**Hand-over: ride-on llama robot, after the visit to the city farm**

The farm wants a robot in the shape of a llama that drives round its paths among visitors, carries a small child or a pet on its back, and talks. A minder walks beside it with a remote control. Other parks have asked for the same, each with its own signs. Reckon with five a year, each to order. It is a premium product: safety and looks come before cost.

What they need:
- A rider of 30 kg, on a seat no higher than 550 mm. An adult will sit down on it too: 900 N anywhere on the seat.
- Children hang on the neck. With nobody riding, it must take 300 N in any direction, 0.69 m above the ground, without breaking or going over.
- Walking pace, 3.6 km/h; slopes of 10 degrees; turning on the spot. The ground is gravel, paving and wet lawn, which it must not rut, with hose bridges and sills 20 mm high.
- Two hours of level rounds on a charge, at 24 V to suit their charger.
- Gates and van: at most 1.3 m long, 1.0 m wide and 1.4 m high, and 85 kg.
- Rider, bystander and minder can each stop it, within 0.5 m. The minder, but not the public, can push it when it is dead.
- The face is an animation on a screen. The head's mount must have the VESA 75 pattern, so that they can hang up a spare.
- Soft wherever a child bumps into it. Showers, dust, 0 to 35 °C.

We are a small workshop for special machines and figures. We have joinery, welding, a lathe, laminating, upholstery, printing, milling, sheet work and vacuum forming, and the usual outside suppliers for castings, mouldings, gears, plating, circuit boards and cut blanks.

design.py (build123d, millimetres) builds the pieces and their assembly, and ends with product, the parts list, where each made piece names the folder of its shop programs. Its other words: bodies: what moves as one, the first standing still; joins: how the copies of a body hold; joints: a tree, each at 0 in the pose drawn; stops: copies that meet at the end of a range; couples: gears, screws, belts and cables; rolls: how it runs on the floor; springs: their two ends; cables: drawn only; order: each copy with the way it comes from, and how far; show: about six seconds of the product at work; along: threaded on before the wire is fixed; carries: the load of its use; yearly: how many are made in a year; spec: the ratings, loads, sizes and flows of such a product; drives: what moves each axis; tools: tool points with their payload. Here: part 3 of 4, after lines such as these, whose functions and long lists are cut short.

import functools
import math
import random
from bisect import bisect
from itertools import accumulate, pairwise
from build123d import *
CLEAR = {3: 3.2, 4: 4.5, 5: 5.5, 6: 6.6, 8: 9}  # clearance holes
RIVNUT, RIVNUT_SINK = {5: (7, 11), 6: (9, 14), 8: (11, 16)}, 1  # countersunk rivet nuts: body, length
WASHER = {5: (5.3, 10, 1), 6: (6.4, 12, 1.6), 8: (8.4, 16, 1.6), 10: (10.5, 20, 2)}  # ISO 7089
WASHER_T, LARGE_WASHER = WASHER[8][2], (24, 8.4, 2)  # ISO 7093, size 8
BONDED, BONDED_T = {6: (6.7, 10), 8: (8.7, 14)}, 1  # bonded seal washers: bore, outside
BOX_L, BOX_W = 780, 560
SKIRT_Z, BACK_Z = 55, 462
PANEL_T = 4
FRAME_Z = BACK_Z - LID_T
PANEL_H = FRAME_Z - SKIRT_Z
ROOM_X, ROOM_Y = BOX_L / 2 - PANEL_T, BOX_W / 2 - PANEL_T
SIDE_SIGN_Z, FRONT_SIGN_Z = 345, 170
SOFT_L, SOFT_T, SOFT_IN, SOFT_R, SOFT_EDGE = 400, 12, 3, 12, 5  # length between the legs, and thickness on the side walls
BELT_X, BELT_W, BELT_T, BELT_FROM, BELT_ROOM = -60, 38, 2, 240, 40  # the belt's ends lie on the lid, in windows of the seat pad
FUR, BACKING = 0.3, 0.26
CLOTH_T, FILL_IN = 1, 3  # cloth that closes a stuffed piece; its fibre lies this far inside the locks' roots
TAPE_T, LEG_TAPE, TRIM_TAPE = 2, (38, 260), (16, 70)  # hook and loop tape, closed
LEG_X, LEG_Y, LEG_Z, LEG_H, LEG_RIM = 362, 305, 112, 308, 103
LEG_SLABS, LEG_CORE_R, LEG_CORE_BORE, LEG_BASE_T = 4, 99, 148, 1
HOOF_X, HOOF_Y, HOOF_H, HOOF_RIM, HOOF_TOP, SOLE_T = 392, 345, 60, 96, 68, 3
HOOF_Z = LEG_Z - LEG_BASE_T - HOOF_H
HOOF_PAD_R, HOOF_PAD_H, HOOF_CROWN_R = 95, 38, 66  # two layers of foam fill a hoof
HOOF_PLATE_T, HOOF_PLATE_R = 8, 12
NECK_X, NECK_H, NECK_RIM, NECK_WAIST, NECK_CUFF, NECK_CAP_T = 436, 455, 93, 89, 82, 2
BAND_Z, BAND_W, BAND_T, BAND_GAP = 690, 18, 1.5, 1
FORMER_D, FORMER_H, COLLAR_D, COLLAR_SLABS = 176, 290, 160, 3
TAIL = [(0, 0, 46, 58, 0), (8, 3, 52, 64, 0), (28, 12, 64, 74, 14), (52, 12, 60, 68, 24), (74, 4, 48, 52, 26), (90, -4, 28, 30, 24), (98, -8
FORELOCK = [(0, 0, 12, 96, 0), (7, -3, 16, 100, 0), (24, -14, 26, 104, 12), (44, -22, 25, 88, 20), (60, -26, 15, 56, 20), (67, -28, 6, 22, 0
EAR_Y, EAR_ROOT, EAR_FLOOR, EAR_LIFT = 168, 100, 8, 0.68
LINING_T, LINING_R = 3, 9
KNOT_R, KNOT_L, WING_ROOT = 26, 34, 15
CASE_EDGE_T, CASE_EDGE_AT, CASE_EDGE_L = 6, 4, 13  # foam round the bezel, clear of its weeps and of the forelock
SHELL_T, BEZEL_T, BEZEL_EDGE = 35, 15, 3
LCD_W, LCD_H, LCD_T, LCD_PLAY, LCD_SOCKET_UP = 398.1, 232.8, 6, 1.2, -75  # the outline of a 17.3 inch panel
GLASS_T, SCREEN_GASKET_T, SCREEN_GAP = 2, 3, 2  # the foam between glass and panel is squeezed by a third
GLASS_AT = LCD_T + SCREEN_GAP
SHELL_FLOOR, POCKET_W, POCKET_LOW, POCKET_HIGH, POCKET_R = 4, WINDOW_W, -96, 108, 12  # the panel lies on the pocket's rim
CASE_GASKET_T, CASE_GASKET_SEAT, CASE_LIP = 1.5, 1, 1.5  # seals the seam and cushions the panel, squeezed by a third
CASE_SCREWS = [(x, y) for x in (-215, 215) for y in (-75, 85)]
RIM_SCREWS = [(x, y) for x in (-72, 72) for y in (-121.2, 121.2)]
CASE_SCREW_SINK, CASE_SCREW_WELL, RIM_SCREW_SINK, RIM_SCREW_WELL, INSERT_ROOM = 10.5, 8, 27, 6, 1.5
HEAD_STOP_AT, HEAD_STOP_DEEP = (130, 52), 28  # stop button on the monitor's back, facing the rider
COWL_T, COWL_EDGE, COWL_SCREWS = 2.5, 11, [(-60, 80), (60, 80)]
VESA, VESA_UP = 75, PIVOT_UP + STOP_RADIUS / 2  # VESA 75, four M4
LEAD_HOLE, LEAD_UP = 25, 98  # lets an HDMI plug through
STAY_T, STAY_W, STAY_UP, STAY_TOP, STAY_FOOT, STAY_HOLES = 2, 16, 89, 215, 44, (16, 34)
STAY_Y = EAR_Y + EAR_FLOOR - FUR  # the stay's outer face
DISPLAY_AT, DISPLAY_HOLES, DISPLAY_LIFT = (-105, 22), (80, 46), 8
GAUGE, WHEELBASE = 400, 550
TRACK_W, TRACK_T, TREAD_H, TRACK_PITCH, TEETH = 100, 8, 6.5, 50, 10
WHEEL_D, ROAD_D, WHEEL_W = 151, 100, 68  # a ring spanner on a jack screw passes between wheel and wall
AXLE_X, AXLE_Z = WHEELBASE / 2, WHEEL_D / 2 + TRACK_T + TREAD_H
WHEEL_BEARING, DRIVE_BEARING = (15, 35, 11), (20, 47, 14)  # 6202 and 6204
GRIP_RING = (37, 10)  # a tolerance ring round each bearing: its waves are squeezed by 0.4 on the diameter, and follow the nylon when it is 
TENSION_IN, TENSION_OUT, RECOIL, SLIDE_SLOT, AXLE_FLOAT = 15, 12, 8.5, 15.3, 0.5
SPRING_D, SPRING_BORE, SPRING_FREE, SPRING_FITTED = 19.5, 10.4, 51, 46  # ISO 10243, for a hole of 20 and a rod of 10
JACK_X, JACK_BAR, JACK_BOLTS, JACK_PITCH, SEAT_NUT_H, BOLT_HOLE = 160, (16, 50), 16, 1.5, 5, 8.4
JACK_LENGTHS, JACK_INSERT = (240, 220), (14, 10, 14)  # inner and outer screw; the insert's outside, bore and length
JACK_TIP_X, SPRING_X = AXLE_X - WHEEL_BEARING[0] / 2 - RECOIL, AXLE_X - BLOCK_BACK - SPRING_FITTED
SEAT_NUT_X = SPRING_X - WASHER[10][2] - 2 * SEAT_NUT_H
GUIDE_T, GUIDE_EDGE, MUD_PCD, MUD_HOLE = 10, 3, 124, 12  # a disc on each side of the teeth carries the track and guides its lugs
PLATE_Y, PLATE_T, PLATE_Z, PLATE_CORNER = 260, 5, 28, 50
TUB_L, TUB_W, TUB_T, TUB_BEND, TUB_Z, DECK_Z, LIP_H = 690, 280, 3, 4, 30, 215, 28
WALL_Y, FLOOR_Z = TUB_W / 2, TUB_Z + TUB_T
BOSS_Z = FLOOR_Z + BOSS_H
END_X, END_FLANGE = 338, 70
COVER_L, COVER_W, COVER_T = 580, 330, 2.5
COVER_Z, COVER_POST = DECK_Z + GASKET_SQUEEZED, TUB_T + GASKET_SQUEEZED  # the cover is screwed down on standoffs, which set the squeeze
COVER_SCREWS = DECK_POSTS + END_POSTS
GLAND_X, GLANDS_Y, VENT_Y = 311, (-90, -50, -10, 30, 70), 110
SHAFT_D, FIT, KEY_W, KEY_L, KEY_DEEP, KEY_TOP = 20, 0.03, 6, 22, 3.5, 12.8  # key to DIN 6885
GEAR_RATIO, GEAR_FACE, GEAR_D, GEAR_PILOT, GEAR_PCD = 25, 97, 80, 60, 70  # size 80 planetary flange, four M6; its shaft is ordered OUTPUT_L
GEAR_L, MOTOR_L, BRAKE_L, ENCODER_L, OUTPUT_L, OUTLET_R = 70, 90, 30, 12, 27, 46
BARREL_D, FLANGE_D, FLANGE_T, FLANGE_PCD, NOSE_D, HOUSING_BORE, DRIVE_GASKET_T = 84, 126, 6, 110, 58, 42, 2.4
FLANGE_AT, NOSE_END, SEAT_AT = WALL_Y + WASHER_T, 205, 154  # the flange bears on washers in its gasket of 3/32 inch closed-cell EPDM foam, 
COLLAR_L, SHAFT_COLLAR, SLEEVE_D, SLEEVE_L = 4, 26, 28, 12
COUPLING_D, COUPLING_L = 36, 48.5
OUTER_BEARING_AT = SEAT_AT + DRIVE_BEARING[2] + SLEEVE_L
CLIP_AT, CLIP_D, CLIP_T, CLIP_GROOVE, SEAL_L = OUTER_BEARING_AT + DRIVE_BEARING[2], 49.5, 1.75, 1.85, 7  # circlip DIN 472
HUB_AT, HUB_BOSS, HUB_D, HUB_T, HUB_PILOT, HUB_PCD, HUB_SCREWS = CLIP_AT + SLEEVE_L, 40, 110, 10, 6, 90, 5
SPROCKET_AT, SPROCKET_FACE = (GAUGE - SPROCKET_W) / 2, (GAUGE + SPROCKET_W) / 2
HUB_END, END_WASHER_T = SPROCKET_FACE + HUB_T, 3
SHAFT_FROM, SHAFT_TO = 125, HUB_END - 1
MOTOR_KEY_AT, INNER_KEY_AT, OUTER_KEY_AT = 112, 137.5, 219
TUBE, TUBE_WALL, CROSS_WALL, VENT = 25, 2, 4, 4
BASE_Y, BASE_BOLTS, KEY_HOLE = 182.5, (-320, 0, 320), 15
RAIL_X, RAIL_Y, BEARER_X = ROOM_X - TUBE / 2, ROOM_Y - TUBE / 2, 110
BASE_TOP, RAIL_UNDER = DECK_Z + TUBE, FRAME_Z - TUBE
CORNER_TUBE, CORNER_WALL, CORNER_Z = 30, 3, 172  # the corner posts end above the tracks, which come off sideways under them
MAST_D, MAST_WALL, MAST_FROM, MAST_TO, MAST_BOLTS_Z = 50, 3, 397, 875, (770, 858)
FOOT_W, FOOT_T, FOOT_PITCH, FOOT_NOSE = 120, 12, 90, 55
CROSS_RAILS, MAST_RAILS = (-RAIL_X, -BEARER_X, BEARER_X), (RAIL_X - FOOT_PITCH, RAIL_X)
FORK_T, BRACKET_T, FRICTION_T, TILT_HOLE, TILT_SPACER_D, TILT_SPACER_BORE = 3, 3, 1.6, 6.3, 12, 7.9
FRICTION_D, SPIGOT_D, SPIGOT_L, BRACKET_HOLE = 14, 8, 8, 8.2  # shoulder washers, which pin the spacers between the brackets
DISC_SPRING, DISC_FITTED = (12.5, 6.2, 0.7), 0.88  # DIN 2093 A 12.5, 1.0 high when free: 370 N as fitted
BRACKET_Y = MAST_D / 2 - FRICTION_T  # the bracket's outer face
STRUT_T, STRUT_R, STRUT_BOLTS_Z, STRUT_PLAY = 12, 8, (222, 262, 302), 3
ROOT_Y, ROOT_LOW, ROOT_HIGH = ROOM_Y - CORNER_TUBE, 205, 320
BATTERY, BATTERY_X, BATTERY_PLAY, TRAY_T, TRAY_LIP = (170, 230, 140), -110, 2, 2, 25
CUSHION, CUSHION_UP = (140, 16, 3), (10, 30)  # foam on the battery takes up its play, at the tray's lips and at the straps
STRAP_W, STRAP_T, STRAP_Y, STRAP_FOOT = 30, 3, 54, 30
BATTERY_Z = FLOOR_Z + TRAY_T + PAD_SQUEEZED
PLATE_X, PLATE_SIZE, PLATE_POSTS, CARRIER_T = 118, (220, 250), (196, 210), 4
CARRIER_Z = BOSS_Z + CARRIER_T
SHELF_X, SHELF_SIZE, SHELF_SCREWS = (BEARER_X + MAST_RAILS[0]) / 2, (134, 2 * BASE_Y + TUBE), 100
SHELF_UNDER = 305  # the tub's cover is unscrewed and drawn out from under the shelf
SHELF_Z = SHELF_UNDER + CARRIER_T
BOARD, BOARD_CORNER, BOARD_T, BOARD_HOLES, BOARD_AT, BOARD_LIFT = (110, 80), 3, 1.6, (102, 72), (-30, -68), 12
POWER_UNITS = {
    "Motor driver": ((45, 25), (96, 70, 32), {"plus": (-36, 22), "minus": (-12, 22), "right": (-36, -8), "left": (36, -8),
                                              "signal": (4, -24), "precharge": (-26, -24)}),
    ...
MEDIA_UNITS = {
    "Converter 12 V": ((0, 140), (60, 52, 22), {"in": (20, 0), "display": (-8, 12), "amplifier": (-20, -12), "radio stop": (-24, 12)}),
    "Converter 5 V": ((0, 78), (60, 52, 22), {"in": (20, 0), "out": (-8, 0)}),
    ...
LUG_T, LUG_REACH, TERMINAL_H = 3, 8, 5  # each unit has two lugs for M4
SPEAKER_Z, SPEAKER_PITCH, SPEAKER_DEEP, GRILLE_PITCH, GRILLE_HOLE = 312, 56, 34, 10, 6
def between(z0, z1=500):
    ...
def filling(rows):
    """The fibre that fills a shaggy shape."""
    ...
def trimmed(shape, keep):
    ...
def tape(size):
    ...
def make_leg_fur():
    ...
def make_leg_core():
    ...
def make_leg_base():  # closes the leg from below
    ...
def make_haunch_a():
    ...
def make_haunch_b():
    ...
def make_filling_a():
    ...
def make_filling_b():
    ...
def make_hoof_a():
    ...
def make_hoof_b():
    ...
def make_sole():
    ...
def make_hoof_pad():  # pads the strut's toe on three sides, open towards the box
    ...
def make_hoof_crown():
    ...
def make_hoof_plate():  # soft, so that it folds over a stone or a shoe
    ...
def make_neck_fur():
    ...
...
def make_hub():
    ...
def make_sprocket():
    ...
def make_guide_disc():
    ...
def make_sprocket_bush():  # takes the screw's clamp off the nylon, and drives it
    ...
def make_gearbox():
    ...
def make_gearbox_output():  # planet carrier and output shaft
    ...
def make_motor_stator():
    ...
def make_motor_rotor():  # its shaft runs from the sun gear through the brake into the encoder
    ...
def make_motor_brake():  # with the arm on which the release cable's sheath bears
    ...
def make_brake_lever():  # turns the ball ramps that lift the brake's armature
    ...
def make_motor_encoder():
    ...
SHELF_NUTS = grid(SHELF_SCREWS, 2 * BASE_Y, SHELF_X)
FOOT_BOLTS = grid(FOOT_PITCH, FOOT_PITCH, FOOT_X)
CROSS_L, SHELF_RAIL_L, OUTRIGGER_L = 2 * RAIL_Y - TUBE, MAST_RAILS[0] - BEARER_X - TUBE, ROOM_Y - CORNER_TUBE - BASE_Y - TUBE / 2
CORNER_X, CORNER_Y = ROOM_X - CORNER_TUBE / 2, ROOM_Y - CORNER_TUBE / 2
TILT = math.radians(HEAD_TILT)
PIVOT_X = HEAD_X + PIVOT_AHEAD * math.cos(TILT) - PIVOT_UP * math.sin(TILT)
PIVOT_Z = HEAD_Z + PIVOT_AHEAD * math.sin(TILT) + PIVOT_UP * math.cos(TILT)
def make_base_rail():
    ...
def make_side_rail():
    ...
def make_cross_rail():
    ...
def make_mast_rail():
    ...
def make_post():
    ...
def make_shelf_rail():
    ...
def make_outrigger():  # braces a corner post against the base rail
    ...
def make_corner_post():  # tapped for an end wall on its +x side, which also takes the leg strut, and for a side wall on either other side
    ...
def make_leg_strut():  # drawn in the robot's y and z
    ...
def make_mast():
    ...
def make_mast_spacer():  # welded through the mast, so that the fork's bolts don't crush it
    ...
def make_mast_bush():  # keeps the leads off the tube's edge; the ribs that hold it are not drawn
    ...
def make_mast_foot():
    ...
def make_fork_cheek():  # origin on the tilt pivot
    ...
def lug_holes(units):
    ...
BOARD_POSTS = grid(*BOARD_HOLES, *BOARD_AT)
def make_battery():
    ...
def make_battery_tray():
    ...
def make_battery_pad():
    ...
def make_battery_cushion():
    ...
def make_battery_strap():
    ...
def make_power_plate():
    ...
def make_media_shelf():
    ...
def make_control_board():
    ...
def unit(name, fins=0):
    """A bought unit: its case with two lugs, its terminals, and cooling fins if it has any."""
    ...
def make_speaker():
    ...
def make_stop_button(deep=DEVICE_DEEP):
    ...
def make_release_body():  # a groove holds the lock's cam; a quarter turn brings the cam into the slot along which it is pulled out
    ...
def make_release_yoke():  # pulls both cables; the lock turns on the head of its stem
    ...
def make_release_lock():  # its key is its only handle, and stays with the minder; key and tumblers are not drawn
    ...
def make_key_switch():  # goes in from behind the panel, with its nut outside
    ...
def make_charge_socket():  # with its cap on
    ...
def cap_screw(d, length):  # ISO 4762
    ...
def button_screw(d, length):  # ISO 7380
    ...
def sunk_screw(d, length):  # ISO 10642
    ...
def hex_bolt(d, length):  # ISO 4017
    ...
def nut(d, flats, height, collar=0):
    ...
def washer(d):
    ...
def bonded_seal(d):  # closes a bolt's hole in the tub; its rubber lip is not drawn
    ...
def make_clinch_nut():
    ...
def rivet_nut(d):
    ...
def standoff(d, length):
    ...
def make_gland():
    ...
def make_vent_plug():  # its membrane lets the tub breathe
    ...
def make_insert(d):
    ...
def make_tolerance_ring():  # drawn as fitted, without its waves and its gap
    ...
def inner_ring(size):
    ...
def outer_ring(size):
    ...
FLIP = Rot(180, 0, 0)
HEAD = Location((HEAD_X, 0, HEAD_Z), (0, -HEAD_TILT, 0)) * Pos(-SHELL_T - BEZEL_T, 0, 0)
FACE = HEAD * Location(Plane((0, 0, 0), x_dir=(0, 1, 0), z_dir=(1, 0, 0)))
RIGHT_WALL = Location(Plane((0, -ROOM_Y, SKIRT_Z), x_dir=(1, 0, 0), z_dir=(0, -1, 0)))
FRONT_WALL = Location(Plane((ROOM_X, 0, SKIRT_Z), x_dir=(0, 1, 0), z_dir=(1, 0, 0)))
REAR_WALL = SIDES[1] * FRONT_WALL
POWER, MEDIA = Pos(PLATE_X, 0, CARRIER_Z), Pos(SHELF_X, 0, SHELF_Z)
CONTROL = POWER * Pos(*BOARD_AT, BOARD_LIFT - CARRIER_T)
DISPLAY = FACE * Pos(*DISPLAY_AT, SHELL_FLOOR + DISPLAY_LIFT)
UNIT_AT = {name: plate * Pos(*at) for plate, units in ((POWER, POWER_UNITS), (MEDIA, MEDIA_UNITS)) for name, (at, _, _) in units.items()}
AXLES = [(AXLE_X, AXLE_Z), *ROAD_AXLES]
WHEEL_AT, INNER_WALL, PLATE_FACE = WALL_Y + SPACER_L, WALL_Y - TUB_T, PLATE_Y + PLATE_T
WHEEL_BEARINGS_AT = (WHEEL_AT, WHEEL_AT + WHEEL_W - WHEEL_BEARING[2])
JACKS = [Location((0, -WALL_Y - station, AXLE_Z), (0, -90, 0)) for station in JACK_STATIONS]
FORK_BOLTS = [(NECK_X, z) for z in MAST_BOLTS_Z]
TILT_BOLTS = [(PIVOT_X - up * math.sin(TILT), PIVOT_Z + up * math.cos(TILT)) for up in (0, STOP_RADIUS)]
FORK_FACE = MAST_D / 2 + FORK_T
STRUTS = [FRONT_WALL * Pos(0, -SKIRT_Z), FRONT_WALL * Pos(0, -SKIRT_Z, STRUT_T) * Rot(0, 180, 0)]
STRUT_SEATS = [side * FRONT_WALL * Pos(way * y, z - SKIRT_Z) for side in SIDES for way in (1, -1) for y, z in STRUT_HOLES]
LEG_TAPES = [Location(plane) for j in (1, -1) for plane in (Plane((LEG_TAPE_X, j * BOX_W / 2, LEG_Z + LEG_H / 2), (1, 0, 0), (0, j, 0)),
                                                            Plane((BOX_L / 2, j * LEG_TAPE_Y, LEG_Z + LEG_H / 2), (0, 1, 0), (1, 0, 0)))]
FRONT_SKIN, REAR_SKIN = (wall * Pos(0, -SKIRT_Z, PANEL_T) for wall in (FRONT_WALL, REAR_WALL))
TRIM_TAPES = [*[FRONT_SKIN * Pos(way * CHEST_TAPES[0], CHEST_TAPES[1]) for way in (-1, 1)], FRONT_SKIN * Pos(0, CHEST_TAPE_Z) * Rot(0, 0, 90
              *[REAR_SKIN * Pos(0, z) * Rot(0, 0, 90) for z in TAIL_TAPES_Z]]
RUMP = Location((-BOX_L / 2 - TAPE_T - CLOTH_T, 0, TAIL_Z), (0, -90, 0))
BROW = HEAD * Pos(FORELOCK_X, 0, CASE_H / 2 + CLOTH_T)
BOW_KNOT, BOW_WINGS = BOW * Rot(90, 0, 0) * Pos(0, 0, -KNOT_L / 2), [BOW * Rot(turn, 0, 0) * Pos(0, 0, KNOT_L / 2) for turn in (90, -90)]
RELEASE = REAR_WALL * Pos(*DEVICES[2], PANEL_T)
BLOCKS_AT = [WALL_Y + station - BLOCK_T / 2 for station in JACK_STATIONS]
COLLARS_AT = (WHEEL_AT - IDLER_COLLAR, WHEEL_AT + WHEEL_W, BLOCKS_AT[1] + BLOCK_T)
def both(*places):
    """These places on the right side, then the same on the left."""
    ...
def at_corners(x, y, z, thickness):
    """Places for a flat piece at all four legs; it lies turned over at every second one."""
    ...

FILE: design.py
def drive(station, x=0, y=0):
    return across(x - AXLE_X, y + AXLE_Z, station)


def on(place, points, z=0):
    return [place * Pos(x, y, z) for x, y in points]


def on_jacks(*ends):
    """Places on all four jack screws for what stands backward from x = end."""
    return both(*[Pos(end, 0, 0) * jack for jack in JACKS for end in ends])


def under_nut(at, height):
    """A place on a bolt of the tilt fork, this far above its nut's washer."""
    return across(*at, -FORK_FACE - WASHER_T - height)


# Bolt seats at both ends of what spans the track (two road wheels, jack bar): inside the tub, and outside the side plate
INNER_SEATS = both(*[across(*at, INNER_WALL) * FLIP for at in ROAD_AXLES + JACK_HOLES])
OUTER_SEATS = both(*[across(*at, PLATE_FACE) for at in ROAD_AXLES + JACK_HOLES])
FORK_NUTS = [under_nut(at, 0) for at in FORK_BOLTS] + [under_nut(at, 2 * DISC_FITTED) for at in TILT_BOLTS]
HOUSING_SEATS, GEAR_SEATS = (both(*[drive(FLANGE_AT + FLANGE_T, *at) for at in pattern]) for pattern in (FLANGE_HOLES, GEAR_HOLES))
CUSHIONS = both(across(0, CUSHION_UP[0], BATTERY[1] / 2), Rot(0, 0, 90) * across(0, CUSHION_UP[1], BATTERY[0] / 2))
LEGS = at_corners(LEG_X, LEG_Y, LEG_Z, LEG_H)
OUTRIGGERS = both(*[Pos(CORNER_X, way * (ROOT_Y - OUTRIGGER_L / 2), DECK_Z + TUBE / 2) for way in (1, -1)])


if __name__ == "__main__":
    end_wall, housing, shaft, coupling = make_end_wall(), make_drive_housing(), make_drive_shaft(), make_coupling()
    key, hub, sprocket = make_key(), make_hub(), make_sprocket()
    track, idler, road_wheel, axle, side_plate, jack_bar = make_track(), make_idler(), make_road_wheel(), make_axle(), make_side_plate(), make_jack_bar()
    leg_fur, leg_core, sign, wing, lining = make_leg_fur(), make_leg_core(), make_sign(), make_bow_wing(), make_ear_lining()
    assembly = Compound(children=[
        Pos(0, 0, 0) * make_tub(),  # Tub-1
        *[place * end_wall for place in both(Pos(END_X, 0, FLOOR_Z))],  # End wall
        *[place * make_slide_guide() for place in both(across(*AXLES[0], WALL_Y))],  # Slide guide
        *[place * make_clinch_nut() for place in both(*[drive(INNER_WALL, *at) * FLIP for at in FLANGE_HOLES])],  # Flange nut
        *[place * make_clinch_nut() for place in both(*[across(*at, PLATE_Y - TUB_T) * FLIP for at in LIP_HOLES])],  # Lip nut
        *[Pos(*at, DECK_Z - TUB_T) * standoff(5, COVER_POST) for at in COVER_SCREWS],  # Cover standoff
        *[Pos(*at, DECK_Z) * rivet_nut(8) for at in FRAME_NUTS],  # Deck nut
        *[Pos(*at, FLOOR_Z) * make_floor_boss() for at in STRAP_POSTS + POWER_POSTS],  # Floor boss
        *[place * make_gland() for place in both(*[Pos(GLAND_X, y, DECK_Z) for y in GLANDS_Y])],  # Cable gland
        *[place * nut(16, 24, 8) for place in both(*[Pos(GLAND_X, y, DECK_Z - TUB_T - 8) for y in GLANDS_Y])],  # Gland nut
        *[place * make_vent_plug() for place in both(Pos(GLAND_X, VENT_Y, DECK_Z))],  # Vent plug
        *[place * nut(12, 18, 6) for place in both(Pos(GLAND_X, VENT_Y, DECK_Z - TUB_T - 6))],  # Vent nut
        *[place * make_drive_gasket() for place in both(drive(WALL_Y))],  # Drive gasket
        *[place * washer(6) for place in both(*[drive(WALL_Y, *at) for at in FLANGE_HOLES])],  # Gasket stop
        *[place * housing for place in both(drive(GEAR_FACE))],  # Drive housing
        *[place * bonded_seal(6) for place in HOUSING_SEATS + GEAR_SEATS],  # Screw seal
        *[place * Pos(0, 0, BONDED_T) * cap_screw(6, 16) for place in HOUSING_SEATS],  # Housing screw
        *[place * Pos(0, 0, BONDED_T) * cap_screw(6, 60) for place in GEAR_SEATS],  # Gearbox screw
        *[place * inner_ring(DRIVE_BEARING) for place in both(drive(SEAT_AT), drive(OUTER_BEARING_AT))],  # Drive inner ring
        *[place * outer_ring(DRIVE_BEARING) for place in both(drive(SEAT_AT), drive(OUTER_BEARING_AT))],  # Drive outer ring
        *[place * make_shaft_sleeve() for place in both(drive(OUTER_BEARING_AT - SLEEVE_L), drive(CLIP_AT))],  # Shaft sleeve
        *[place * make_bearing_spacer() for place in both(drive(OUTER_BEARING_AT - SLEEVE_L))],  # Bearing spacer
        *[place * make_circlip() for place in both(drive(CLIP_AT))],  # Circlip
        *[place * make_lip_seal() for place in both(drive(NOSE_END - SEAL_L))],  # Lip seal
        *[place * shaft for place in both(drive(SHAFT_FROM))],  # Drive shaft
        *[place * coupling for place in both(drive(SEAT_AT - COLLAR_L - COUPLING_L))],  # Coupling
        *[place * key for place in both(*[drive(0) * key_place(at) for at in (MOTOR_KEY_AT, INNER_KEY_AT, OUTER_KEY_AT)])],  # Key
        *[place * hub for place in both(drive(HUB_AT))],  # Hub
        *[place * sprocket for place in both(drive(SPROCKET_AT + GUIDE_T))],  # Sprocket
        *[place * make_guide_disc() for place in both(drive(SPROCKET_AT), drive(SPROCKET_FACE) * FLIP)],  # Guide disc
        *[place * make_sprocket_bush() for place in both(*[drive(SPROCKET_AT, *at) for at in HUB_HOLES])],  # Sprocket bush
        *[place * washer(6) for place in both(*[drive(SPROCKET_AT, *at) * FLIP for at in HUB_HOLES])],  # Sprocket washer
        *[place * cap_screw(6, 65) for place in both(*[drive(SPROCKET_AT - WASHER_T, *at) * FLIP for at in HUB_HOLES])],  # Sprocket screw
        *[place * ring(28, CLEAR[8], END_WASHER_T, 0) for place in both(drive(HUB_END))],  # End washer
        *[place * hex_bolt(8, 20) for place in both(drive(HUB_END + END_WASHER_T))],  # End screw
        *[place * make_gearbox() for place in both(drive(GEAR_FACE))],  # Gearbox
        *[place * make_gearbox_output() for place in both(drive(GEAR_FACE))],  # Gearbox output
        *[place * make_motor_stator() for place in both(drive(GEAR_FACE))],  # Motor stator
        *[place * make_motor_rotor() for place in both(drive(GEAR_FACE))],  # Motor rotor
        *[place * make_motor_brake() for place in both(drive(GEAR_FACE))],  # Motor brake
        *[place * make_brake_lever() for place in both(drive(GEAR_FACE))],  # Brake lever
        *[place * make_motor_encoder() for place in both(drive(GEAR_FACE))],  # Motor encoder
        *[place * idler for place in both(across(*AXLES[0], WHEEL_AT))],  # Idler
        *[place * road_wheel for place in both(*[across(*at, WHEEL_AT) for at in ROAD_AXLES])],  # Road wheel
        *[place * axle for place in both(*[across(*at, WALL_Y) for at in ROAD_AXLES])],  # Axle
        *[place * make_idler_axle() for place in both(across(*AXLES[0], WALL_Y + AXLE_FLOAT))],  # Idler axle
        *[place * inner_ring(WHEEL_BEARING) for place in both(*[across(*at, s) for at in AXLES for s in WHEEL_BEARINGS_AT])],  # Wheel inner ring
        *[place * outer_ring(WHEEL_BEARING) for place in both(*[across(*at, s) for at in AXLES for s in WHEEL_BEARINGS_AT])],  # Wheel outer ring
        *[place * make_tolerance_ring() for place in both(*[across(*at, s + WHEEL_BEARING[2] / 2) for at in AXLES for s in WHEEL_BEARINGS_AT])],  # Tolerance ring
        *[place * make_wheel_spacer() for place in both(*[across(*at, WHEEL_AT + WHEEL_BEARING[2]) for at in AXLES])],  # Wheel spacer
        *[place * make_axle_spacer() for place in both(*[across(*at, WHEEL_AT + WHEEL_W) for at in ROAD_AXLES])],  # Axle spacer
        *[place * make_idler_collar() for place in both(*[across(*AXLES[0], station) for station in COLLARS_AT])],  # Idler collar
        *[place * make_slide_block() for place in both(*[across(*AXLES[0], station) for station in BLOCKS_AT])],  # Slide block
        *[place * bonded_seal(8) for place in INNER_SEATS],  # Bolt seal
        *[place * Pos(0, 0, BONDED_T) * hex_bolt(8, 20) for place in INNER_SEATS],  # Inner bolt
        *[place * washer(8) for place in OUTER_SEATS],  # Bolt washer
        *[place * Pos(0, 0, WASHER_T) * hex_bolt(8, 20) for place in OUTER_SEATS],  # Outer bolt
        *[place * jack_bar for place in both(across(JACK_X, AXLE_Z, WALL_Y))],  # Jack bar
        *[place * hex_bolt(10, JACK_LENGTHS[0]) for place in on_jacks(JACK_TIP_X - JACK_LENGTHS[0])[::2]],  # Inner jack screw
        *[place * hex_bolt(10, JACK_LENGTHS[1]) for place in on_jacks(JACK_TIP_X - JACK_LENGTHS[1])[1::2]],  # Outer jack screw
        *[place * ring(*JACK_INSERT, 0) for place in on_jacks(JACK_X + JACK_INSERT[2] / 2)],  # Jack insert
        *[place * nut(10, 16, SEAT_NUT_H) for place in on_jacks(SEAT_NUT_X + SEAT_NUT_H, SEAT_NUT_X + 2 * SEAT_NUT_H)],  # Seat nut
        *[place * washer(10) for place in on_jacks(SPRING_X)],  # Seat washer
        *[place * make_recoil_spring() for place in on_jacks(SPRING_X + SPRING_FITTED)],  # Recoil spring
        *[place * track for place in both(across(0, AXLE_Z, GAUGE / 2))],  # Track
        *[place * side_plate for place in both(across(0, 0, PLATE_Y))],  # Side plate
        *[place * hex_bolt(6, 14) for place in both(*[across(*at, PLATE_FACE) for at in LIP_HOLES])],  # Lip bolt
        Pos(BATTERY_X, 0, FLOOR_Z) * make_battery_tray(),  # Battery tray-1
        Pos(BATTERY_X, 0, FLOOR_Z + TRAY_T) * make_battery_pad(),  # Battery pad-1
        Pos(BATTERY_X, 0, BATTERY_Z) * make_battery(),  # Battery-1
        *[Pos(BATTERY_X, 0, BATTERY_Z) * place * make_battery_cushion() for place in CUSHIONS],  # Battery cushion
        *[Pos(BATTERY_X, y, BOSS_Z) * make_battery_strap() for y in (-STRAP_Y, STRAP_Y)],  # Battery strap
        *[Pos(*at, BOSS_Z + STRAP_T) * washer(5) for at in STRAP_POSTS],  # Strap washer
        *[Pos(*at, BOSS_Z + STRAP_T + WASHER[5][2]) * cap_screw(5, 12) for at in STRAP_POSTS],  # Strap screw
        POWER * Pos(0, 0, -CARRIER_T) * make_power_plate(),  # Power plate-1
        *[Pos(*at, CARRIER_Z) * cap_screw(5, 12) for at in POWER_POSTS],  # Plate screw
        *[place * standoff(3, BOARD_LIFT) for place in on(POWER, BOARD_POSTS, -CARRIER_T)],  # Board standoff
        CONTROL * make_control_board(),  # Control board-1
        *[place * cap_screw(3, 6) for place in on(CONTROL, grid(*BOARD_HOLES), BOARD_T) + on(DISPLAY, grid(*DISPLAY_HOLES), BOARD_T)],  # Board screw

        UNIT_AT["Motor driver"] * unit("Motor driver", 11),  # Motor driver-1
        UNIT_AT["Motor breakers"] * unit("Motor breakers"),  # Motor breakers-1
        UNIT_AT["Contactor"] * unit("Contactor"),  # Contactor-1
        UNIT_AT["Fuse holder"] * unit("Fuse holder"),  # Fuse holder-1
        UNIT_AT["Bus fuse"] * unit("Bus fuse"),  # Bus fuse-1
        UNIT_AT["Terminal rail"] * unit("Terminal rail"),  # Terminal rail-1
        UNIT_AT["Converter 12 V"] * unit("Converter 12 V", 7),  # Display converter-1
        UNIT_AT["Converter 5 V"] * unit("Converter 5 V", 7),  # Computer converter-1
        UNIT_AT["Computer"] * unit("Computer", 11),  # Computer-1
        UNIT_AT["Amplifier"] * unit("Amplifier", 8),  # Amplifier-1
        UNIT_AT["Receiver"] * unit("Receiver"),  # Receiver-1
        UNIT_AT["Radio stop"] * unit("Radio stop"),  # Radio stop-1
        *[place * cap_screw(4, 8) for place in on(POWER, lug_holes(POWER_UNITS), LUG_T) + on(MEDIA, lug_holes(MEDIA_UNITS), LUG_T)],  # Unit screw
        Pos(0, 0, DECK_Z) * make_cover_gasket(),  # Cover gasket-1
        Pos(0, 0, COVER_Z) * make_tub_cover(),  # Tub cover-1
        *[Pos(*at, COVER_Z + COVER_T) * washer(5) for at in COVER_SCREWS],  # Cover washer
        *[Pos(*at, COVER_Z + COVER_T + WASHER[5][2]) * button_screw(5, 10) for at in COVER_SCREWS],  # Cover screw
        *[Pos(0, y, DECK_Z + TUBE / 2) * make_base_rail() for y in (-BASE_Y, BASE_Y)],  # Base rail
        *[Location((x, y, (BASE_TOP + RAIL_UNDER) / 2), (0, -90, 0)) * make_post() for x in CROSS_RAILS + MAST_RAILS for y in (-BASE_Y, BASE_Y)],  # Post
        *[Pos(x, 0, FRAME_Z - TUBE / 2) * Rot(0, 0, 90) * FLIP * make_cross_rail() for x in CROSS_RAILS],  # Cross rail
        *[Pos(x, 0, FRAME_Z - TUBE / 2) * Rot(0, 0, 90) * FLIP * make_mast_rail() for x in MAST_RAILS],  # Mast rail
        *[Pos(0, y, FRAME_Z - TUBE / 2) * make_side_rail() for y in (-RAIL_Y, RAIL_Y)],  # Side rail
        *[Pos(SHELF_X, y, SHELF_UNDER - TUBE / 2) * make_shelf_rail() for y in (-BASE_Y, BASE_Y)],  # Shelf rail
        *[place * Rot(0, 0, 90) * FLIP * make_outrigger() for place in OUTRIGGERS],  # Outrigger
        *[place * make_corner_post() for place in both(*[Pos(CORNER_X, y, CORNER_Z) for y in (CORNER_Y, -CORNER_Y)])],  # Corner post
        *[place * rivet_nut(8) for place in STRUT_SEATS],  # Strut nut
        *[place * make_leg_strut() for place in both(*STRUTS)],  # Leg strut
        *[place * Pos(0, 0, STRUT_T) * ring(*LARGE_WASHER, 0) for place in STRUT_SEATS],  # Strut washer
        *[place * Pos(0, 0, STRUT_T + LARGE_WASHER[2]) * hex_bolt(8, 30) for place in STRUT_SEATS],  # Strut bolt
        *[Pos(*at, DECK_Z + TUBE_WALL) * cap_screw(8, 16) for at in FRAME_NUTS],  # Frame screw
        *[Pos(*at, SHELF_UNDER) * rivet_nut(5) for at in SHELF_NUTS],  # Shelf nut
        *[Pos(*at, FRAME_Z) * rivet_nut(6) for at in LID_SCREWS + BELT_SCREWS],  # Lid nut
        *[Pos(*at, RAIL_UNDER) * FLIP * rivet_nut(8) for at in FOOT_BOLTS],  # Foot nut
        MEDIA * Pos(0, 0, -CARRIER_T) * make_media_shelf(),  # Media shelf-1
        *[Pos(*at, SHELF_Z) * button_screw(5, 12) for at in SHELF_NUTS],  # Shelf screw
        Pos(NECK_X, 0, RAIL_UNDER - FOOT_T) * make_mast_foot(),  # Mast foot-1
        Pos(NECK_X, 0, MAST_FROM) * make_mast(),  # Mast-1
        *[across(*at, -MAST_D / 2) * make_mast_spacer() for at in FORK_BOLTS],  # Mast spacer
        *[place * make_mast_bush() for place in (Pos(NECK_X, 0, MAST_FROM) * FLIP, Pos(NECK_X, 0, MAST_TO))],  # Mast bush
        *[Pos(*at, RAIL_UNDER - FOOT_T) * FLIP * washer(8) for at in FOOT_BOLTS],  # Foot washer
        *[Pos(*at, RAIL_UNDER - FOOT_T - WASHER_T) * FLIP * hex_bolt(8, 25) for at in FOOT_BOLTS],  # Foot bolt
        *[place * make_side_panel() for place in both(RIGHT_WALL)],  # Side panel
        FRONT_WALL * make_front_panel(),  # Front panel-1
        REAR_WALL * make_rear_panel(),  # Rear panel-1
        *[place * sunk_screw(4, 8)
          for place in both(*on(RIGHT_WALL, panel_screws(ROOM_X), PANEL_T)) + both(*on(FRONT_WALL, panel_screws(ROOM_Y), PANEL_T))],  # Panel screw
        FRONT_WALL * Pos(0, SPEAKER_Z - SKIRT_Z) * make_speaker(),  # Speaker-1
        *[place * sunk_screw(4, 10) for place in on(FRONT_WALL, SPEAKER_SCREWS, PANEL_T)],  # Speaker screw
        REAR_WALL * Pos(*DEVICES[0], PANEL_T) * make_stop_button(),  # Stop button-1
        REAR_WALL * Pos(*DEVICES[1], PANEL_T) * make_charge_socket(),  # Charge socket-1
        RELEASE * make_release_body(),  # Release body-1
        RELEASE * make_release_yoke(),  # Release yoke-1
        RELEASE * make_release_lock(),  # Release lock-1
        REAR_WALL * Pos(*DEVICES[3], PANEL_T) * make_key_switch(),  # Key switch-1
        *[place * nut(22, 27, 5)
          for place in on(REAR_WALL, DEVICES[:3], -5) + on(REAR_WALL, DEVICES[3:], PANEL_T) + on(FACE, [HEAD_STOP_AT], SHELL_FLOOR + CARRIER_T)],  # Device nut
        Pos(0, 0, FRAME_Z) * make_lid(),  # Lid-1
        *[Pos(*at, BACK_Z) * sunk_screw(6, 25) for at in LID_SCREWS],  # Lid screw
        Pos(0, 0, FRAME_Z) * make_seat_pad(),  # Seat pad-1
        Pos(BELT_X, 0, BACK_Z) * make_belt(),  # Belt-1
        *[Pos(*at, BACK_Z + BELT_T) * washer(6) for at in BELT_SCREWS],  # Belt washer
        *[Pos(*at, BACK_Z + BELT_T + WASHER[6][2]) * button_screw(6, 25) for at in BELT_SCREWS],  # Belt screw
        *[place * make_side_pad() for place in both(RIGHT_WALL * Pos(0, PANEL_H / 2, PANEL_T))],  # Side pad
        *[place * sign for place in [*both(RIGHT_WALL * Pos(0, SIDE_SIGN_Z - SKIRT_Z, PANEL_T + SOFT_T)), FRONT_WALL * Pos(0, FRONT_SIGN_Z - SKIRT_Z, PANEL_T)]],  # Sign
        Pos(NECK_X, 0, RAIL_UNDER) * make_chest_pad(),  # Chest pad-1
        Pos(BOX_L / 2, 0, BACK_Z) * make_chest_fur(),  # Chest fur-1
        FRONT_SKIN * Pos(0, 0, TAPE_T) * make_chest_back(),  # Chest back-1
        Pos(BOX_L / 2, 0, BACK_Z) * make_chest_filling(),  # Chest filling-1
        Pos(NECK_X, 0, BACK_Z) * make_neck_former(),  # Neck former-1
        *[Pos(NECK_X, 0, BACK_Z + FORMER_H + k * (NECK_H - FORMER_H) / COLLAR_SLABS) * make_neck_collar() for k in range(COLLAR_SLABS)],  # Neck collar
        Pos(NECK_X, 0, BACK_Z) * make_neck_fur(),  # Neck fur-1
        Pos(NECK_X, 0, BACK_Z + NECK_H) * make_neck_cap(),  # Neck cap-1
        Location((NECK_X, 0, BAND_Z - BAND_W / 2), (0, 0, 180)) * make_neck_band(),  # Neck band-1
        BOW_KNOT * make_bow_knot(),  # Bow knot-1
        BOW_KNOT * trimmed(knot_shape(FUR), between(0, KNOT_L)),  # Knot filling-1
        *[place * wing for place in BOW_WINGS],  # Bow wing
        *[place * trimmed(wing_shape(FUR), between(0)) for place in BOW_WINGS],  # Wing filling
        *[across(PIVOT_X, PIVOT_Z, station) * make_fork_cheek() for station in (MAST_D / 2, -FORK_FACE)],  # Fork cheek
        *[across(*at, FORK_FACE + WASHER_T) * cap_screw(6, 70) for at in FORK_BOLTS + TILT_BOLTS],  # Fork bolt
        *[across(*at, station) * washer(6) for at in FORK_BOLTS + TILT_BOLTS for station in (FORK_FACE, -FORK_FACE - WASHER_T)],  # Fork washer
        *[place * make_disc_spring() for at in TILT_BOLTS for place in (under_nut(at, 0) * FLIP, under_nut(at, 2 * DISC_FITTED))],  # Disc spring
        *[place * FLIP * nut(6, 10, 5.2, 1.8) for place in FORK_NUTS],  # Fork nut
        *[place * make_friction_washer() for at in TILT_BOLTS for place in (across(*at, BRACKET_Y), across(*at, -BRACKET_Y) * FLIP)],  # Friction washer
        *[across(*at, BRACKET_T - BRACKET_Y) * make_tilt_spacer() for at in TILT_BOLTS],  # Tilt spacer
        *[FACE * Pos(0, VESA_UP) * turn * make_tilt_bracket() for turn in SIDES],  # Tilt bracket
        FACE * make_monitor_shell(),  # Monitor shell-1
        FACE * Pos(0, 0, SHELL_FLOOR) * make_back_plate(),  # Back plate-1
        *[place * FLIP * button_screw(4, 12) for place in on(FACE, VESA_HOLES, -BRACKET_T)],  # Back screw
        *[place * FLIP * button_screw(4, 10) for place in on(FACE, STAY_SCREWS, -STAY_T)],  # Stay screw
        *[place * standoff(3, DISPLAY_LIFT) for place in on(FACE, DISPLAY_POSTS, SHELL_FLOOR)],  # Display standoff
        DISPLAY * make_display_board(),  # Display board-1
        FACE * Pos(0, LEAD_UP) * make_grommet(),  # Grommet-1
        FACE * Pos(*HEAD_STOP_AT) * FLIP * make_stop_button(HEAD_STOP_DEEP),  # Head stop-1
        FACE * make_cowl(),  # Cowl-1
        *[place * FLIP * button_screw(4, 10) for place in on(FACE, COWL_SCREWS, -COWL_T)],  # Cowl screw
        FACE * Pos(0, 0, SHELL_T - CASE_GASKET_SEAT) * make_case_gasket(),  # Case gasket-1
        FACE * Pos(0, 0, SHELL_T) * make_lcd(),  # Screen-1
        FACE * Pos(0, 0, SHELL_T + LCD_T) * make_screen_gasket(),  # Screen gasket-1
        FACE * Pos(0, 0, SHELL_T + GLASS_AT) * make_cover_glass(),  # Cover glass-1
        FACE * Pos(0, 0, SHELL_T + GLASS_AT + GLASS_T) * make_glazing_tape(),  # Glazing tape-1
        FACE * Pos(0, 0, SHELL_T) * make_monitor_bezel(),  # Monitor bezel-1
        FACE * Pos(0, 0, SHELL_T + CASE_EDGE_AT) * make_case_edge(),  # Case edge-1
        *[place * FLIP * make_insert(4) for place in on(FACE, CASE_SCREWS, SHELL_T)],  # Bezel insert
        *[place * FLIP * make_insert(3) for place in on(FACE, RIM_SCREWS, SHELL_T)],  # Rim insert
        *[place * FLIP * cap_screw(4, 30) for place in on(FACE, CASE_SCREWS, CASE_SCREW_SINK)],  # Case screw
        *[place * FLIP * cap_screw(3, 12) for place in on(FACE, RIM_SCREWS, RIM_SCREW_SINK)],  # Rim screw
        FACE * Pos(-STAY_Y, STAY_UP) * make_right_stay(),  # Right stay-1
        FACE * Pos(STAY_Y, STAY_UP) * make_left_stay(),  # Left stay-1
        HEAD * Pos(0, -EAR_Y, EAR_ROOT) * make_right_ear(),  # Right ear-1
        HEAD * Pos(0, EAR_Y, EAR_ROOT) * make_left_ear(),  # Left ear-1
        *[HEAD * Location((0, y, EAR_ROOT), (90, 0, 0)) * lining for y in (-EAR_Y - EAR_FLOOR, EAR_Y + EAR_FLOOR + LINING_T)],  # Ear lining
        BROW * make_forelock(),  # Forelock-1
        BROW * filling(FORELOCK),  # Forelock filling-1
        BROW * Pos(0, 0, -CLOTH_T) * make_forelock_base(),  # Forelock base-1
        *[place * leg_fur for place in LEGS],  # Leg fur
        *[place * Pos(0, 0, k * LEG_H / LEG_SLABS) * leg_core for place in LEGS for k in range(LEG_SLABS)],  # Leg core
        *[place * make_leg_base() for place in at_corners(LEG_X, LEG_Y, LEG_Z - LEG_BASE_T, LEG_BASE_T)],  # Leg base
        *[place * make_haunch_a() for place in both(Pos(LEG_X, LEG_Y, LEG_Z + LEG_H))],  # Haunch A
        *[place * make_haunch_b() for place in both(Pos(LEG_X, -LEG_Y, LEG_Z + LEG_H))],  # Haunch B
        *[place * make_filling_a() for place in both(Pos(LEG_X, LEG_Y, LEG_Z + LEG_H))],  # Filling A
        *[place * make_filling_b() for place in both(Pos(LEG_X, -LEG_Y, LEG_Z + LEG_H))],  # Filling B
        *[place * make_hoof_a() for place in both(Pos(HOOF_X, HOOF_Y, HOOF_Z))],  # Hoof A
        *[place * make_hoof_b() for place in both(Pos(HOOF_X, -HOOF_Y, HOOF_Z))],  # Hoof B
        *[place * make_hoof_pad() for place in at_corners(HOOF_X, HOOF_Y, HOOF_Z, HOOF_PAD_H)],  # Hoof pad
        *[place * make_hoof_crown() for place in at_corners(HOOF_X, HOOF_Y, HOOF_Z + HOOF_PAD_H, HOOF_H - HOOF_PAD_H - FUR)],  # Hoof crown
        *[place * make_sole() for place in at_corners(HOOF_X, HOOF_Y, HOOF_Z - SOLE_T, SOLE_T)],  # Sole
        *[place * make_hoof_plate() for place in at_corners(ROOM_X, ROOM_Y, HOOF_Z - SOLE_T - HOOF_PLATE_T, HOOF_PLATE_T)],  # Hoof plate
        RUMP * make_tail(),  # Tail-1
        RUMP * filling(TAIL),  # Tail filling-1
        RUMP * Pos(0, 0, -CLOTH_T) * make_tail_back(),  # Tail back-1
        *[place * tape(LEG_TAPE) for place in both(*LEG_TAPES)],  # Leg tape
        *[place * tape(TRIM_TAPE) for place in TRIM_TAPES],  # Trim tape
    ])


# ---------------------------------------------------------------- Product


def made(name, material, finish):
    return {name: {"folder": name.lower().replace(" ", "_"), "material": material, "finish": finish}}


def bought(name, what, finish=None, material=None, grams=None, **more):
    return {name: {"bought": what, **{word: value for word, value in (("finish", finish), ("material", material), ("grams", grams)) if value}, **more}}


def thread(d, pitch, z0, z1, at=(0, 0), male=False):
    return {"male": male, "d": d, "pitch": pitch, "from": [*at, z0], "to": [*at, z1]}


def batch(name, count, k=0):
    """The k-th run of count copies."""
    return [f"{name}-{k * count + n}" for n in range(1, count + 1)]


def one(name, k=0):
    return f"{name}-{k + 1}"


SHEET, BAR, SECTION, STAINLESS = "aluminium 5052-H32", "aluminium 6061-T6", "aluminium 6063-T6", "stainless steel 303"
WHITE, CREAM, SNOW, BROWN, BLACK, GREY = "#f4f4f4 plastic", "#ece5d6 fabric", "#f7f6f2 fabric", "#8a5a3c fabric", "#101014 fabric", "dark grey paint"
GEARMOTOR = "planetary gearbox 25:1 with DC motor 24 V 350 W 3000 rpm, 0.8 Nm brake with release lever, Hall encoder"
FREEWHEEL = "key-locked cable release 22 mm, flush cylinder, key captive while pulled, with two Bowden cables and a break contact 24 V 3 A"
DEVICE_THREAD = [thread(22, 1.5, 0, -16, male=True)]
PIECES = {}
for material, finish, names in (
    (SHEET, GREY, ("Tub", "End wall", "Slide guide", "Battery tray", "Tub cover")),
    (SHEET, "light grey paint", ("Side plate",)),
    (SHEET, "aluminium", ("Battery strap", "Power plate", "Media shelf", "Back plate")),
    (BAR, GREY, ("Floor boss",)),
    (BAR, "aluminium", ("Drive housing", "Bearing spacer", "Hub", "Jack bar", "Axle spacer", "Wheel spacer", "Idler collar",
                        "Corner post", "Mast", "Mast foot", "Mast spacer", "Tilt spacer")),
    (SECTION, "aluminium", ("Base rail", "Side rail", "Cross rail", "Mast rail", "Shelf rail", "Post", "Outrigger")),
    (STAINLESS, "stainless steel", ("Drive shaft", "Coupling", "Shaft sleeve", "Sprocket bush", "Axle", "Idler axle")),
    ("stainless steel 304", "stainless steel", ("Fork cheek", "Tilt bracket")),
    ("PC", "white plastic", ("Right stay", "Left stay")),
    ("PA6", "#303236 plastic", ("Sprocket", "Guide disc", "Idler", "Road wheel")),
    ("PA6", "white plastic", ("Leg strut",)),
    ("acetal (POM)", "black plastic", ("Slide block",)),
    ("PA12", WHITE, ("Cowl",)),
    ("foam", "black foam", ("Drive gasket",)),
    ("ASA", WHITE, ("Side panel", "Front panel", "Rear panel", "Monitor shell", "Monitor bezel")),
    ("plywood", "#f4f4f4 paint", ("Lid",)),
    ("PET", "#0f3f55 plastic", ("Sign",)),
    ("FR4", "green plastic", ("Control board",)),
    ("foam", "#e8e4d8 foam", ("Leg core", "Hoof pad", "Hoof crown", "Chest pad", "Neck former", "Neck collar")),
    ("foam", "black foam", ("Cover gasket", "Battery pad", "Battery cushion", "Screen gasket", "Case gasket", "Glazing tape")),
    ("foam", "#f4f4f4 foam", ("Hoof plate", "Seat pad", "Side pad", "Case edge")),
    ("fabric", CREAM, ("Leg fur", "Leg base", "Neck fur", "Chest fur", "Chest back", "Neck cap")),
    ("fabric", SNOW, ("Haunch A", "Haunch B", "Tail", "Tail back", "Forelock", "Forelock base", "Right ear", "Left ear")),
    ("fabric", BROWN, ("Hoof A", "Hoof B", "Ear lining")),
    ("felt", BROWN, ("Sole",)),
    ("fabric", BLACK, ("Neck band", "Bow knot", "Bow wing")),
):
    for name in names:
        PIECES |= made(name, material, finish)
for what, names in {
    "CLINCH M6": ("Flange nut", "Lip nut"), f"STANDOFF M5x{COVER_POST}": ("Cover standoff",), "INSERT M4x6": ("Bezel insert",), "INSERT M3x4": ("Rim insert",),
    f"STANDOFF M3x{BOARD_LIFT}": ("Board standoff",), f"STANDOFF M3x{DISPLAY_LIFT}": ("Display standoff",),
    "GLAND M16": ("Cable gland",), "ISO4035 M16x1.5": ("Gland nut",), "ISO4035 M12x1.5": ("Vent nut",),
    "ISO4035 M10": ("Seat nut",), "ISO7089 M10": ("Seat washer",),
    # All bearings are sealed on both sides (2RS) and greased for life; they are listed by size alone
    "BEARING 6204": ("Drive inner ring", "Drive outer ring"), "BEARING 6202": ("Wheel inner ring", "Wheel outer ring"),
    "ISO4762 M3x6": ("Board screw",), "ISO4762 M4x8": ("Unit screw",), "ISO4762 M4x30": ("Case screw",), "ISO4762 M5x12": ("Strap screw", "Plate screw"),
    "ISO4762 M6x16": ("Housing screw",), "ISO4762 M6x60": ("Gearbox screw",), "ISO4762 M6x65": ("Sprocket screw",), "ISO4762 M6x70": ("Fork bolt",),
    "ISO4762 M8x16": ("Frame screw",), "ISO4017 M6x14": ("Lip bolt",), "ISO4017 M8x20": ("End screw", "Inner bolt", "Outer bolt"),
    "ISO4762 M3x12": ("Rim screw",), "ISO4017 M8x25": ("Foot bolt",), "ISO4017 M8x30": ("Strut bolt",),
    f"ISO4017 M10x{JACK_LENGTHS[0]}": ("Inner jack screw",), f"ISO4017 M10x{JACK_LENGTHS[1]}": ("Outer jack screw",),
    "ISO7380 M4x10": ("Stay screw", "Cowl screw"), "ISO7380 M4x12": ("Back screw",), "ISO7380 M5x10": ("Cover screw",), "ISO7380 M5x12": ("Shelf screw",), "ISO7380 M6x25": ("Belt screw",),
    "ISO10642 M4x8": ("Panel screw",), "ISO10642 M4x10": ("Speaker screw",), "ISO10642 M6x25": ("Lid screw",),
    "ISO7040 M6": ("Fork nut",), "NYLON M5": ("Cover washer",),
    "ISO7089 M5": ("Strap washer",), "ISO7089 M6": ("Gasket stop", "Sprocket washer", "Fork washer", "Belt washer"), "ISO7089 M8": ("Bolt washer", "Foot washer"),
}.items():
    for name in names:
        PIECES |= bought(name, what)
for name, d, pitch in (("Deck nut", 8, 1.25), ("Foot nut", 8, 1.25), ("Strut nut", 8, 1.25), ("Lid nut", 6, 1), ("Shelf nut", 5, 0.8)):
    PIECES |= bought(name, f"countersunk rivet nut M{d}", "stainless steel", "stainless steel 304", threads=[thread(d, pitch, 0, -RIVNUT[d][1])])
for name, d in (("Screw seal", 6), ("Bolt seal", 8)):
    PIECES |= bought(name, f"bonded washer M{d}, {BONDED[d][0]} x {BONDED[d][1]} x {BONDED_T}, with an NBR lip", "stainless steel", "stainless steel 304")
for name, grams in (("Filling A", 40), ("Filling B", 40), ("Tail filling", 27), ("Forelock filling", 10), ("Chest filling", 30),
                    ("Wing filling", 7), ("Knot filling", 2)):
    PIECES |= bought(name, f"polyester fibre wadding for soft toys, {grams} g ({name.lower()})", "white felt", "felt", grams)
for name, (width, length) in (("Leg tape", LEG_TAPE), ("Trim tape", TRIM_TAPE)):
    PIECES |= bought(name, f"hook and loop tape {width} x {length}: self-adhesive hooks, sew-on loops", "white fabric", "fabric")
for piece in (
    bought("Vent plug", "membrane vent plug M12x1.5, IP67", "black plastic", "PA6", threads=[thread(12, 1.5, 0, -10, male=True)]),
    bought("Mast bush", f"ribbed end bush for {MAST_D} x {MAST_WALL} tube", "black plastic", "LDPE"),
    bought("Track", f"endless corded rubber track {TRACK_W} x {TRACK_PITCH} x 32", "black rubber", "rubber NR", 2600),
    bought("Gearbox", GEARMOTOR, "aluminium", "aluminium 6061-T6", 950, threads=[thread(6, 1, 0, -14, at) for at in GEAR_HOLES]),
    bought("Gearbox output", GEARMOTOR, "steel", "alloy steel 42CrMo4", 750),
    bought("Motor stator", GEARMOTOR, "black paint", "mild steel S235", 1350),
    bought("Motor rotor", GEARMOTOR, "copper", "steel C45", 850),
    bought("Motor brake", GEARMOTOR, "zinc steel", "mild steel S235", 505),
    bought("Brake lever", GEARMOTOR, "zinc steel", "mild steel S235", 35),
    bought("Motor encoder", GEARMOTOR, "black plastic", "PA6-GF30", 60),
    bought("Key", f"parallel key DIN 6885 A {KEY_W}x{KEY_W}x{KEY_L}", "steel", "steel C45"),
    bought("Circlip", "internal circlip DIN 472 47x1.75", "blackened steel", "spring steel", flexible=True),
    bought("Lip seal", "shaft lip seal 28x47x7 NBR", "black rubber", "rubber NBR"),
    bought("End washer", "large washer ISO 7094, size 8", "stainless steel", "stainless steel 304"),
    bought("Strut washer", "large washer ISO 7093, size 8", "stainless steel", "stainless steel 304"),
    bought("Jack insert", "key-locking thread insert M14 x 1.5, with a self-locking M10 thread", "stainless steel", "stainless steel 303",
           threads=[thread(JACK_INSERT[0], JACK_PITCH, 0, JACK_INSERT[2], male=True), thread(JACK_INSERT[1], JACK_PITCH, 0, JACK_INSERT[2])]),
    bought("Tolerance ring", f"tolerance ring {WHEEL_BEARING[1]} x {GRIP_RING[0]} x {GRIP_RING[1]}, light duty", "stainless steel", "stainless spring steel 301", 3),
    bought("Recoil spring", f"die spring ISO 10243, heavy load, 20 x 10, free length {SPRING_FREE}, 94 N/mm", "#b02a20 paint", "spring steel", 50),
    bought("Disc spring", "disc spring DIN 2093 A 12.5 x 6.2 x 0.7, free height 1.0", "stainless steel", "stainless spring steel 301"),
    bought("Friction washer", f"nylon shoulder washer M6, {FRICTION_D} x {FRICTION_T}, shoulder {SPIGOT_D} x {SPIGOT_L}", "white plastic", "PA6"),
    bought("Battery", "LiFePO4 battery pack 24 V 30 Ah, 100 A, with protection board (BMS), thermistor and fused charging port",
           "#23446e plastic", "ABS V0", 7000),
    bought("Motor driver", "two-channel DC motor driver 24 V, 2 x 25 A, 50 A peak, with current limit and current outputs",
           "blackened aluminium", "aluminium 6063-T6", 320),
    bought("Motor breakers", "covered block of two self-resetting thermal circuit breakers 25 A 32 V", "black plastic", "PA6-GF30 V0", 90),
    bought("Contactor", "DC contactor 125 A, coil 24 V 4 W", "black plastic", "PA6-GF30 V0", 340),
    bought("Fuse holder", "covered fuse holder with 100 A MIDI fuse 32 V", "black plastic", "PA6-GF30 V0", 60),
    bought("Bus fuse", "covered stud-terminal fuse holder with 2 A slow-blow fuse 32 V", "black plastic", "PA6-GF30 V0", 30),
    bought("Terminal rail", "terminal blocks 125 A on 35 mm rail, with one 3 A and two 5 A fuse terminals", "grey plastic", "PA6 V0", 240),
    bought("Display converter", "DC-DC converter 24 V to 12 V 5 A", "aluminium", "aluminium A380", 130),
    bought("Computer converter", "DC-DC converter 24 V to 5 V 5 A", "aluminium", "aluminium A380", 130),
    bought("Computer", "single-board computer in a finned case, 5 V 12 W", "blackened aluminium", "aluminium 6063-T6", 260),
    bought("Amplifier", "class D audio amplifier 12 V 20 W", "blackened aluminium", "aluminium 6063-T6", 110),
    bought("Receiver", "radio receiver 2.4 GHz 5 V 0.3 W with fail-safe", "black plastic", "ABS", 20),
    bought("Radio stop", "radio stop receiver 868 MHz 12 V 1 W, with fail-safe relay 24 V 3 A", "yellow plastic", "ABS V0", 60),
    bought("Speaker", "splashproof loudspeaker 4 ohm 20 W, with M4 inserts", "black plastic", "PA6-GF30", 240,
           threads=[thread(4, 0.7, 0, -5, at) for at in grid(SPEAKER_PITCH, SPEAKER_PITCH)]),
    bought("Stop button", "latching emergency stop switch 22 mm, 40 mm head, 24 V 3 A", "#c0281e plastic", "PA6 V0", 55, threads=DEVICE_THREAD),
    bought("Head stop", "latching emergency stop switch 22 mm, short body, 40 mm head, 24 V 3 A", "#c0281e plastic", "PA6 V0", 40, threads=DEVICE_THREAD),
    bought("Release body", FREEWHEEL, "chrome", "zinc", 70, threads=DEVICE_THREAD),
    bought("Release yoke", FREEWHEEL, "zinc steel", "mild steel S235", 35),
    bought("Release lock", FREEWHEEL, "brass", "brass C360", 30),
    bought("Key switch", "battery isolator key switch 22 mm, 24 V 150 A", "black plastic", "PA6 V0", 90, threads=[thread(22, 1.5, 8, -PANEL_T, male=True)]),
    bought("Charge socket", "capped charging socket 22 mm, 30 V 10 A, with break contact", "black plastic", "PA6 V0", 35, threads=DEVICE_THREAD),
    bought("Belt", f"adjustable lap belt of {BELT_W} mm polyester webbing, with buckle and eyelets", BLACK, "fabric", 150),
    bought("Device nut", "panel nut M22x1.5", "black plastic", "PA6", threads=[thread(22, 1.5, 0, 5)]),
    bought("Screen", "LCD panel 17.3 inch 16:9, 12 V 8 W", "#3a3b40 plastic", "PC", 570),
    bought("Cover glass", f"toughened anti-glare cover glass {LCD_W} x {LCD_H} x {GLASS_T}, edges ground", "clear", "glass", 460),
    bought("Display board", "HDMI to LVDS display controller 12 V 2 W", "green plastic", "FR4", 45),
    bought("Grommet", f"slit strain-relief grommet for three leads, for a {LEAD_HOLE} mm hole", "black rubber", "rubber EPDM"),
):
    PIECES |= piece

X, Y, Z = Vector(1, 0, 0), Vector(0, 1, 0), Vector(0, 0, 1)
AHEAD, HEAD_UP = Vector(math.cos(TILT), 0, math.sin(TILT)), Vector(-math.sin(TILT), 0, math.cos(TILT))
BODIES, JOINS, JOINTS, STOPS, COUPLES, DRIVES, ROLLERS, ORDER = {"chassis": ["Tub-1"]}, [], [], [], [], [], [], []


def xyz(vector):
    return [round(value, 4) for value in vector]


def join(how, copies, *others):
    JOINS.extend([copy, other, how] for copy in ([copies] if isinstance(copies, str) else copies) for other in others)


def put(copies, way=None, travel=0, path=None):
    step = {"put": [copies] if isinstance(copies, str) else copies}
    if path:
        return step | {"path": [xyz(move) for move in path]}
    return step | {"from": xyz(way.normalized()), "travel": travel} if way else step


def group(name, *steps):
    return {"group": name, "steps": list(steps)}


def hinge(name, carrier, copies, at, **more):
    BODIES[name] = copies
    JOINTS.append({"name": name, "type": "hinge", "on": carrier, "moves": name, "at": xyz(at), "axis": [0, 1, 0], **more})


# Screws without a lock nut are set with medium threadlocker, but for those in plastic, the lid's and the cover's; it is not listed as a join

# Tub: TIG welded, its deck seams ground flush under the gasket, coated, then fitted with its nuts, standoffs and glands
WELDED_IN = batch("End wall", 2) + batch("Floor boss", 8) + ["Battery tray-1"]
join("weld", WELDED_IN + batch("Slide guide", 2), "Tub-1")
join("press", batch("Flange nut", 8) + batch("Lip nut", 8) + batch("Cover standoff", 8), "Tub-1")
for k in (0, 1):
    join("press", batch("Cover standoff", 2, 4 + k), one("End wall", k))
join("crimp", batch("Deck nut", 6), "Tub-1")
ORDER += [put("Tub-1"), put(WELDED_IN, Z, 200), put("Slide guide-1", -Y, 130), put("Slide guide-2", Y, 130), put(batch("Cover standoff", 12), -Z, 30),
          put(batch("Deck nut", 6), Z, 30), put(batch("Cable gland", 2 * len(GLANDS_Y)) + batch("Vent plug", 2), Z, 30)]

# Track drives, from the inside out. Steel and aluminium bearing seats are drawn at their nominal size; they are turned to k5 and K7
HANDS = [(0, "right", -Y, X), (1, "left", Y, -X)]  # number, name, outward, toward the idler

for k, hand, out, along in HANDS:
    inner, outer, sleeves, keys = batch("Drive inner ring", 2, k), batch("Drive outer ring", 2, k), batch("Shaft sleeve", 2, k), batch("Key", 3, k)
    gearmotor = [one(name, k) for name in ("Gearbox", "Gearbox output", "Motor stator", "Motor rotor", "Motor brake", "Brake lever", "Motor encoder")]
    bolts, washers, centre = batch("Sprocket screw", HUB_SCREWS, k), batch("Sprocket washer", HUB_SCREWS, k), (SIDES[k] * drive(GAUGE / 2)).position
    turning = [one(name, k) for name in ("Drive shaft", "Coupling", "Hub", "Sprocket", "End washer", "End screw", "Gearbox output")]
    discs, bushes = batch("Guide disc", 2, k), batch("Sprocket bush", HUB_SCREWS, k)
    hinge(f"{hand} drive", "chassis", turning + inner + sleeves + keys + discs + bushes + bolts + washers, centre)
    hinge(f"{hand} rotor", "chassis", [one("Motor rotor", k)], (SIDES[k] * drive(0)).position)
    COUPLES.append({"follows": f"{hand} rotor", "drive": f"{hand} drive", "ratio": GEAR_RATIO,
                    "between": [one("Motor rotor", k), one("Gearbox output", k)], "unit": True})
    DRIVES.append({"joint": f"{hand} drive", "by": [one("Motor stator", k), one("Motor rotor", k)], "rated": 22, "peak": 55, "speed": 720, "brake": True})
    ROLLERS.append([f"{hand} drive", discs[1]])  # it rolls on the track, and the track lies on the ground
    join("press", outer + [one("Lip seal", k)], one("Drive housing", k))
    join("press", inner + keys[1:], one("Drive shaft", k))
    join("snap", one("Circlip", k), one("Drive housing", k))
    ORDER += [
        put(batch("Gland nut", len(GLANDS_Y), 1 - k) + [one("Vent nut", 1 - k)], path=[-Z * 10, along * 80, Z * 60]),
        put(batch("Flange nut", 4, k), path=[-out * 10, along * 80, Z * 200]), put(batch("Lip nut", 4, k), path=[-out * 10, -Z * 200]),
        group(f"{hand} shaft", put(one("Drive shaft", k)), put(keys[1], along, 20), put(one("Coupling", k), -out, 40)),
        group(f"{hand} cartridge", put(one("Drive housing", k)), put([inner[0], outer[0]], out, 70), put(f"@{hand} shaft", -out, 150),
              put([sleeves[0], one("Bearing spacer", k)], out, 80), put([inner[1], outer[1]], out, 70), put(one("Circlip", k), out, 50),
              put(sleeves[1], out, 50), put(one("Lip seal", k), out, 50), put(keys[2], along, 40)),
        put(one("Drive gasket", k), out, 140), put(batch("Gasket stop", 4, k), out, 140), put(f"@{hand} cartridge", out, 180),
        put(batch("Screw seal", 4, k) + batch("Screw seal", 4, 2 + k), out, 70), put(batch("Housing screw", 4, k), out, 30),
        group(f"{hand} gearmotor", put(gearmotor), put(keys[0], along, 50)),
        put(f"@{hand} gearmotor", path=[-out * (OUTPUT_L + 1), Z * 20, along * 80, Z * 200]), put(batch("Gearbox screw", 4, k), out, 70),
        group(f"{hand} sprocket", put(one("Hub", k)), put(discs[1], -out, 40), put(one("Sprocket", k), -out, 40), put(discs[0], -out, 40),
              put(bushes, -out, 60), put(washers, -out, 10), put(bolts, -out, 70)),
        put(f"@{hand} sprocket", out, 100), put(one("End washer", k), out, 40), put(one("End screw", k), out, 40),
    ]

# Wheels and tensioners. All that sets a track lies outside the tub, and is reached through the side plate: the two jack screws are turned by turns,
# equally far, until the outer spring is SPRING_FITTED long
SPRINGS = []
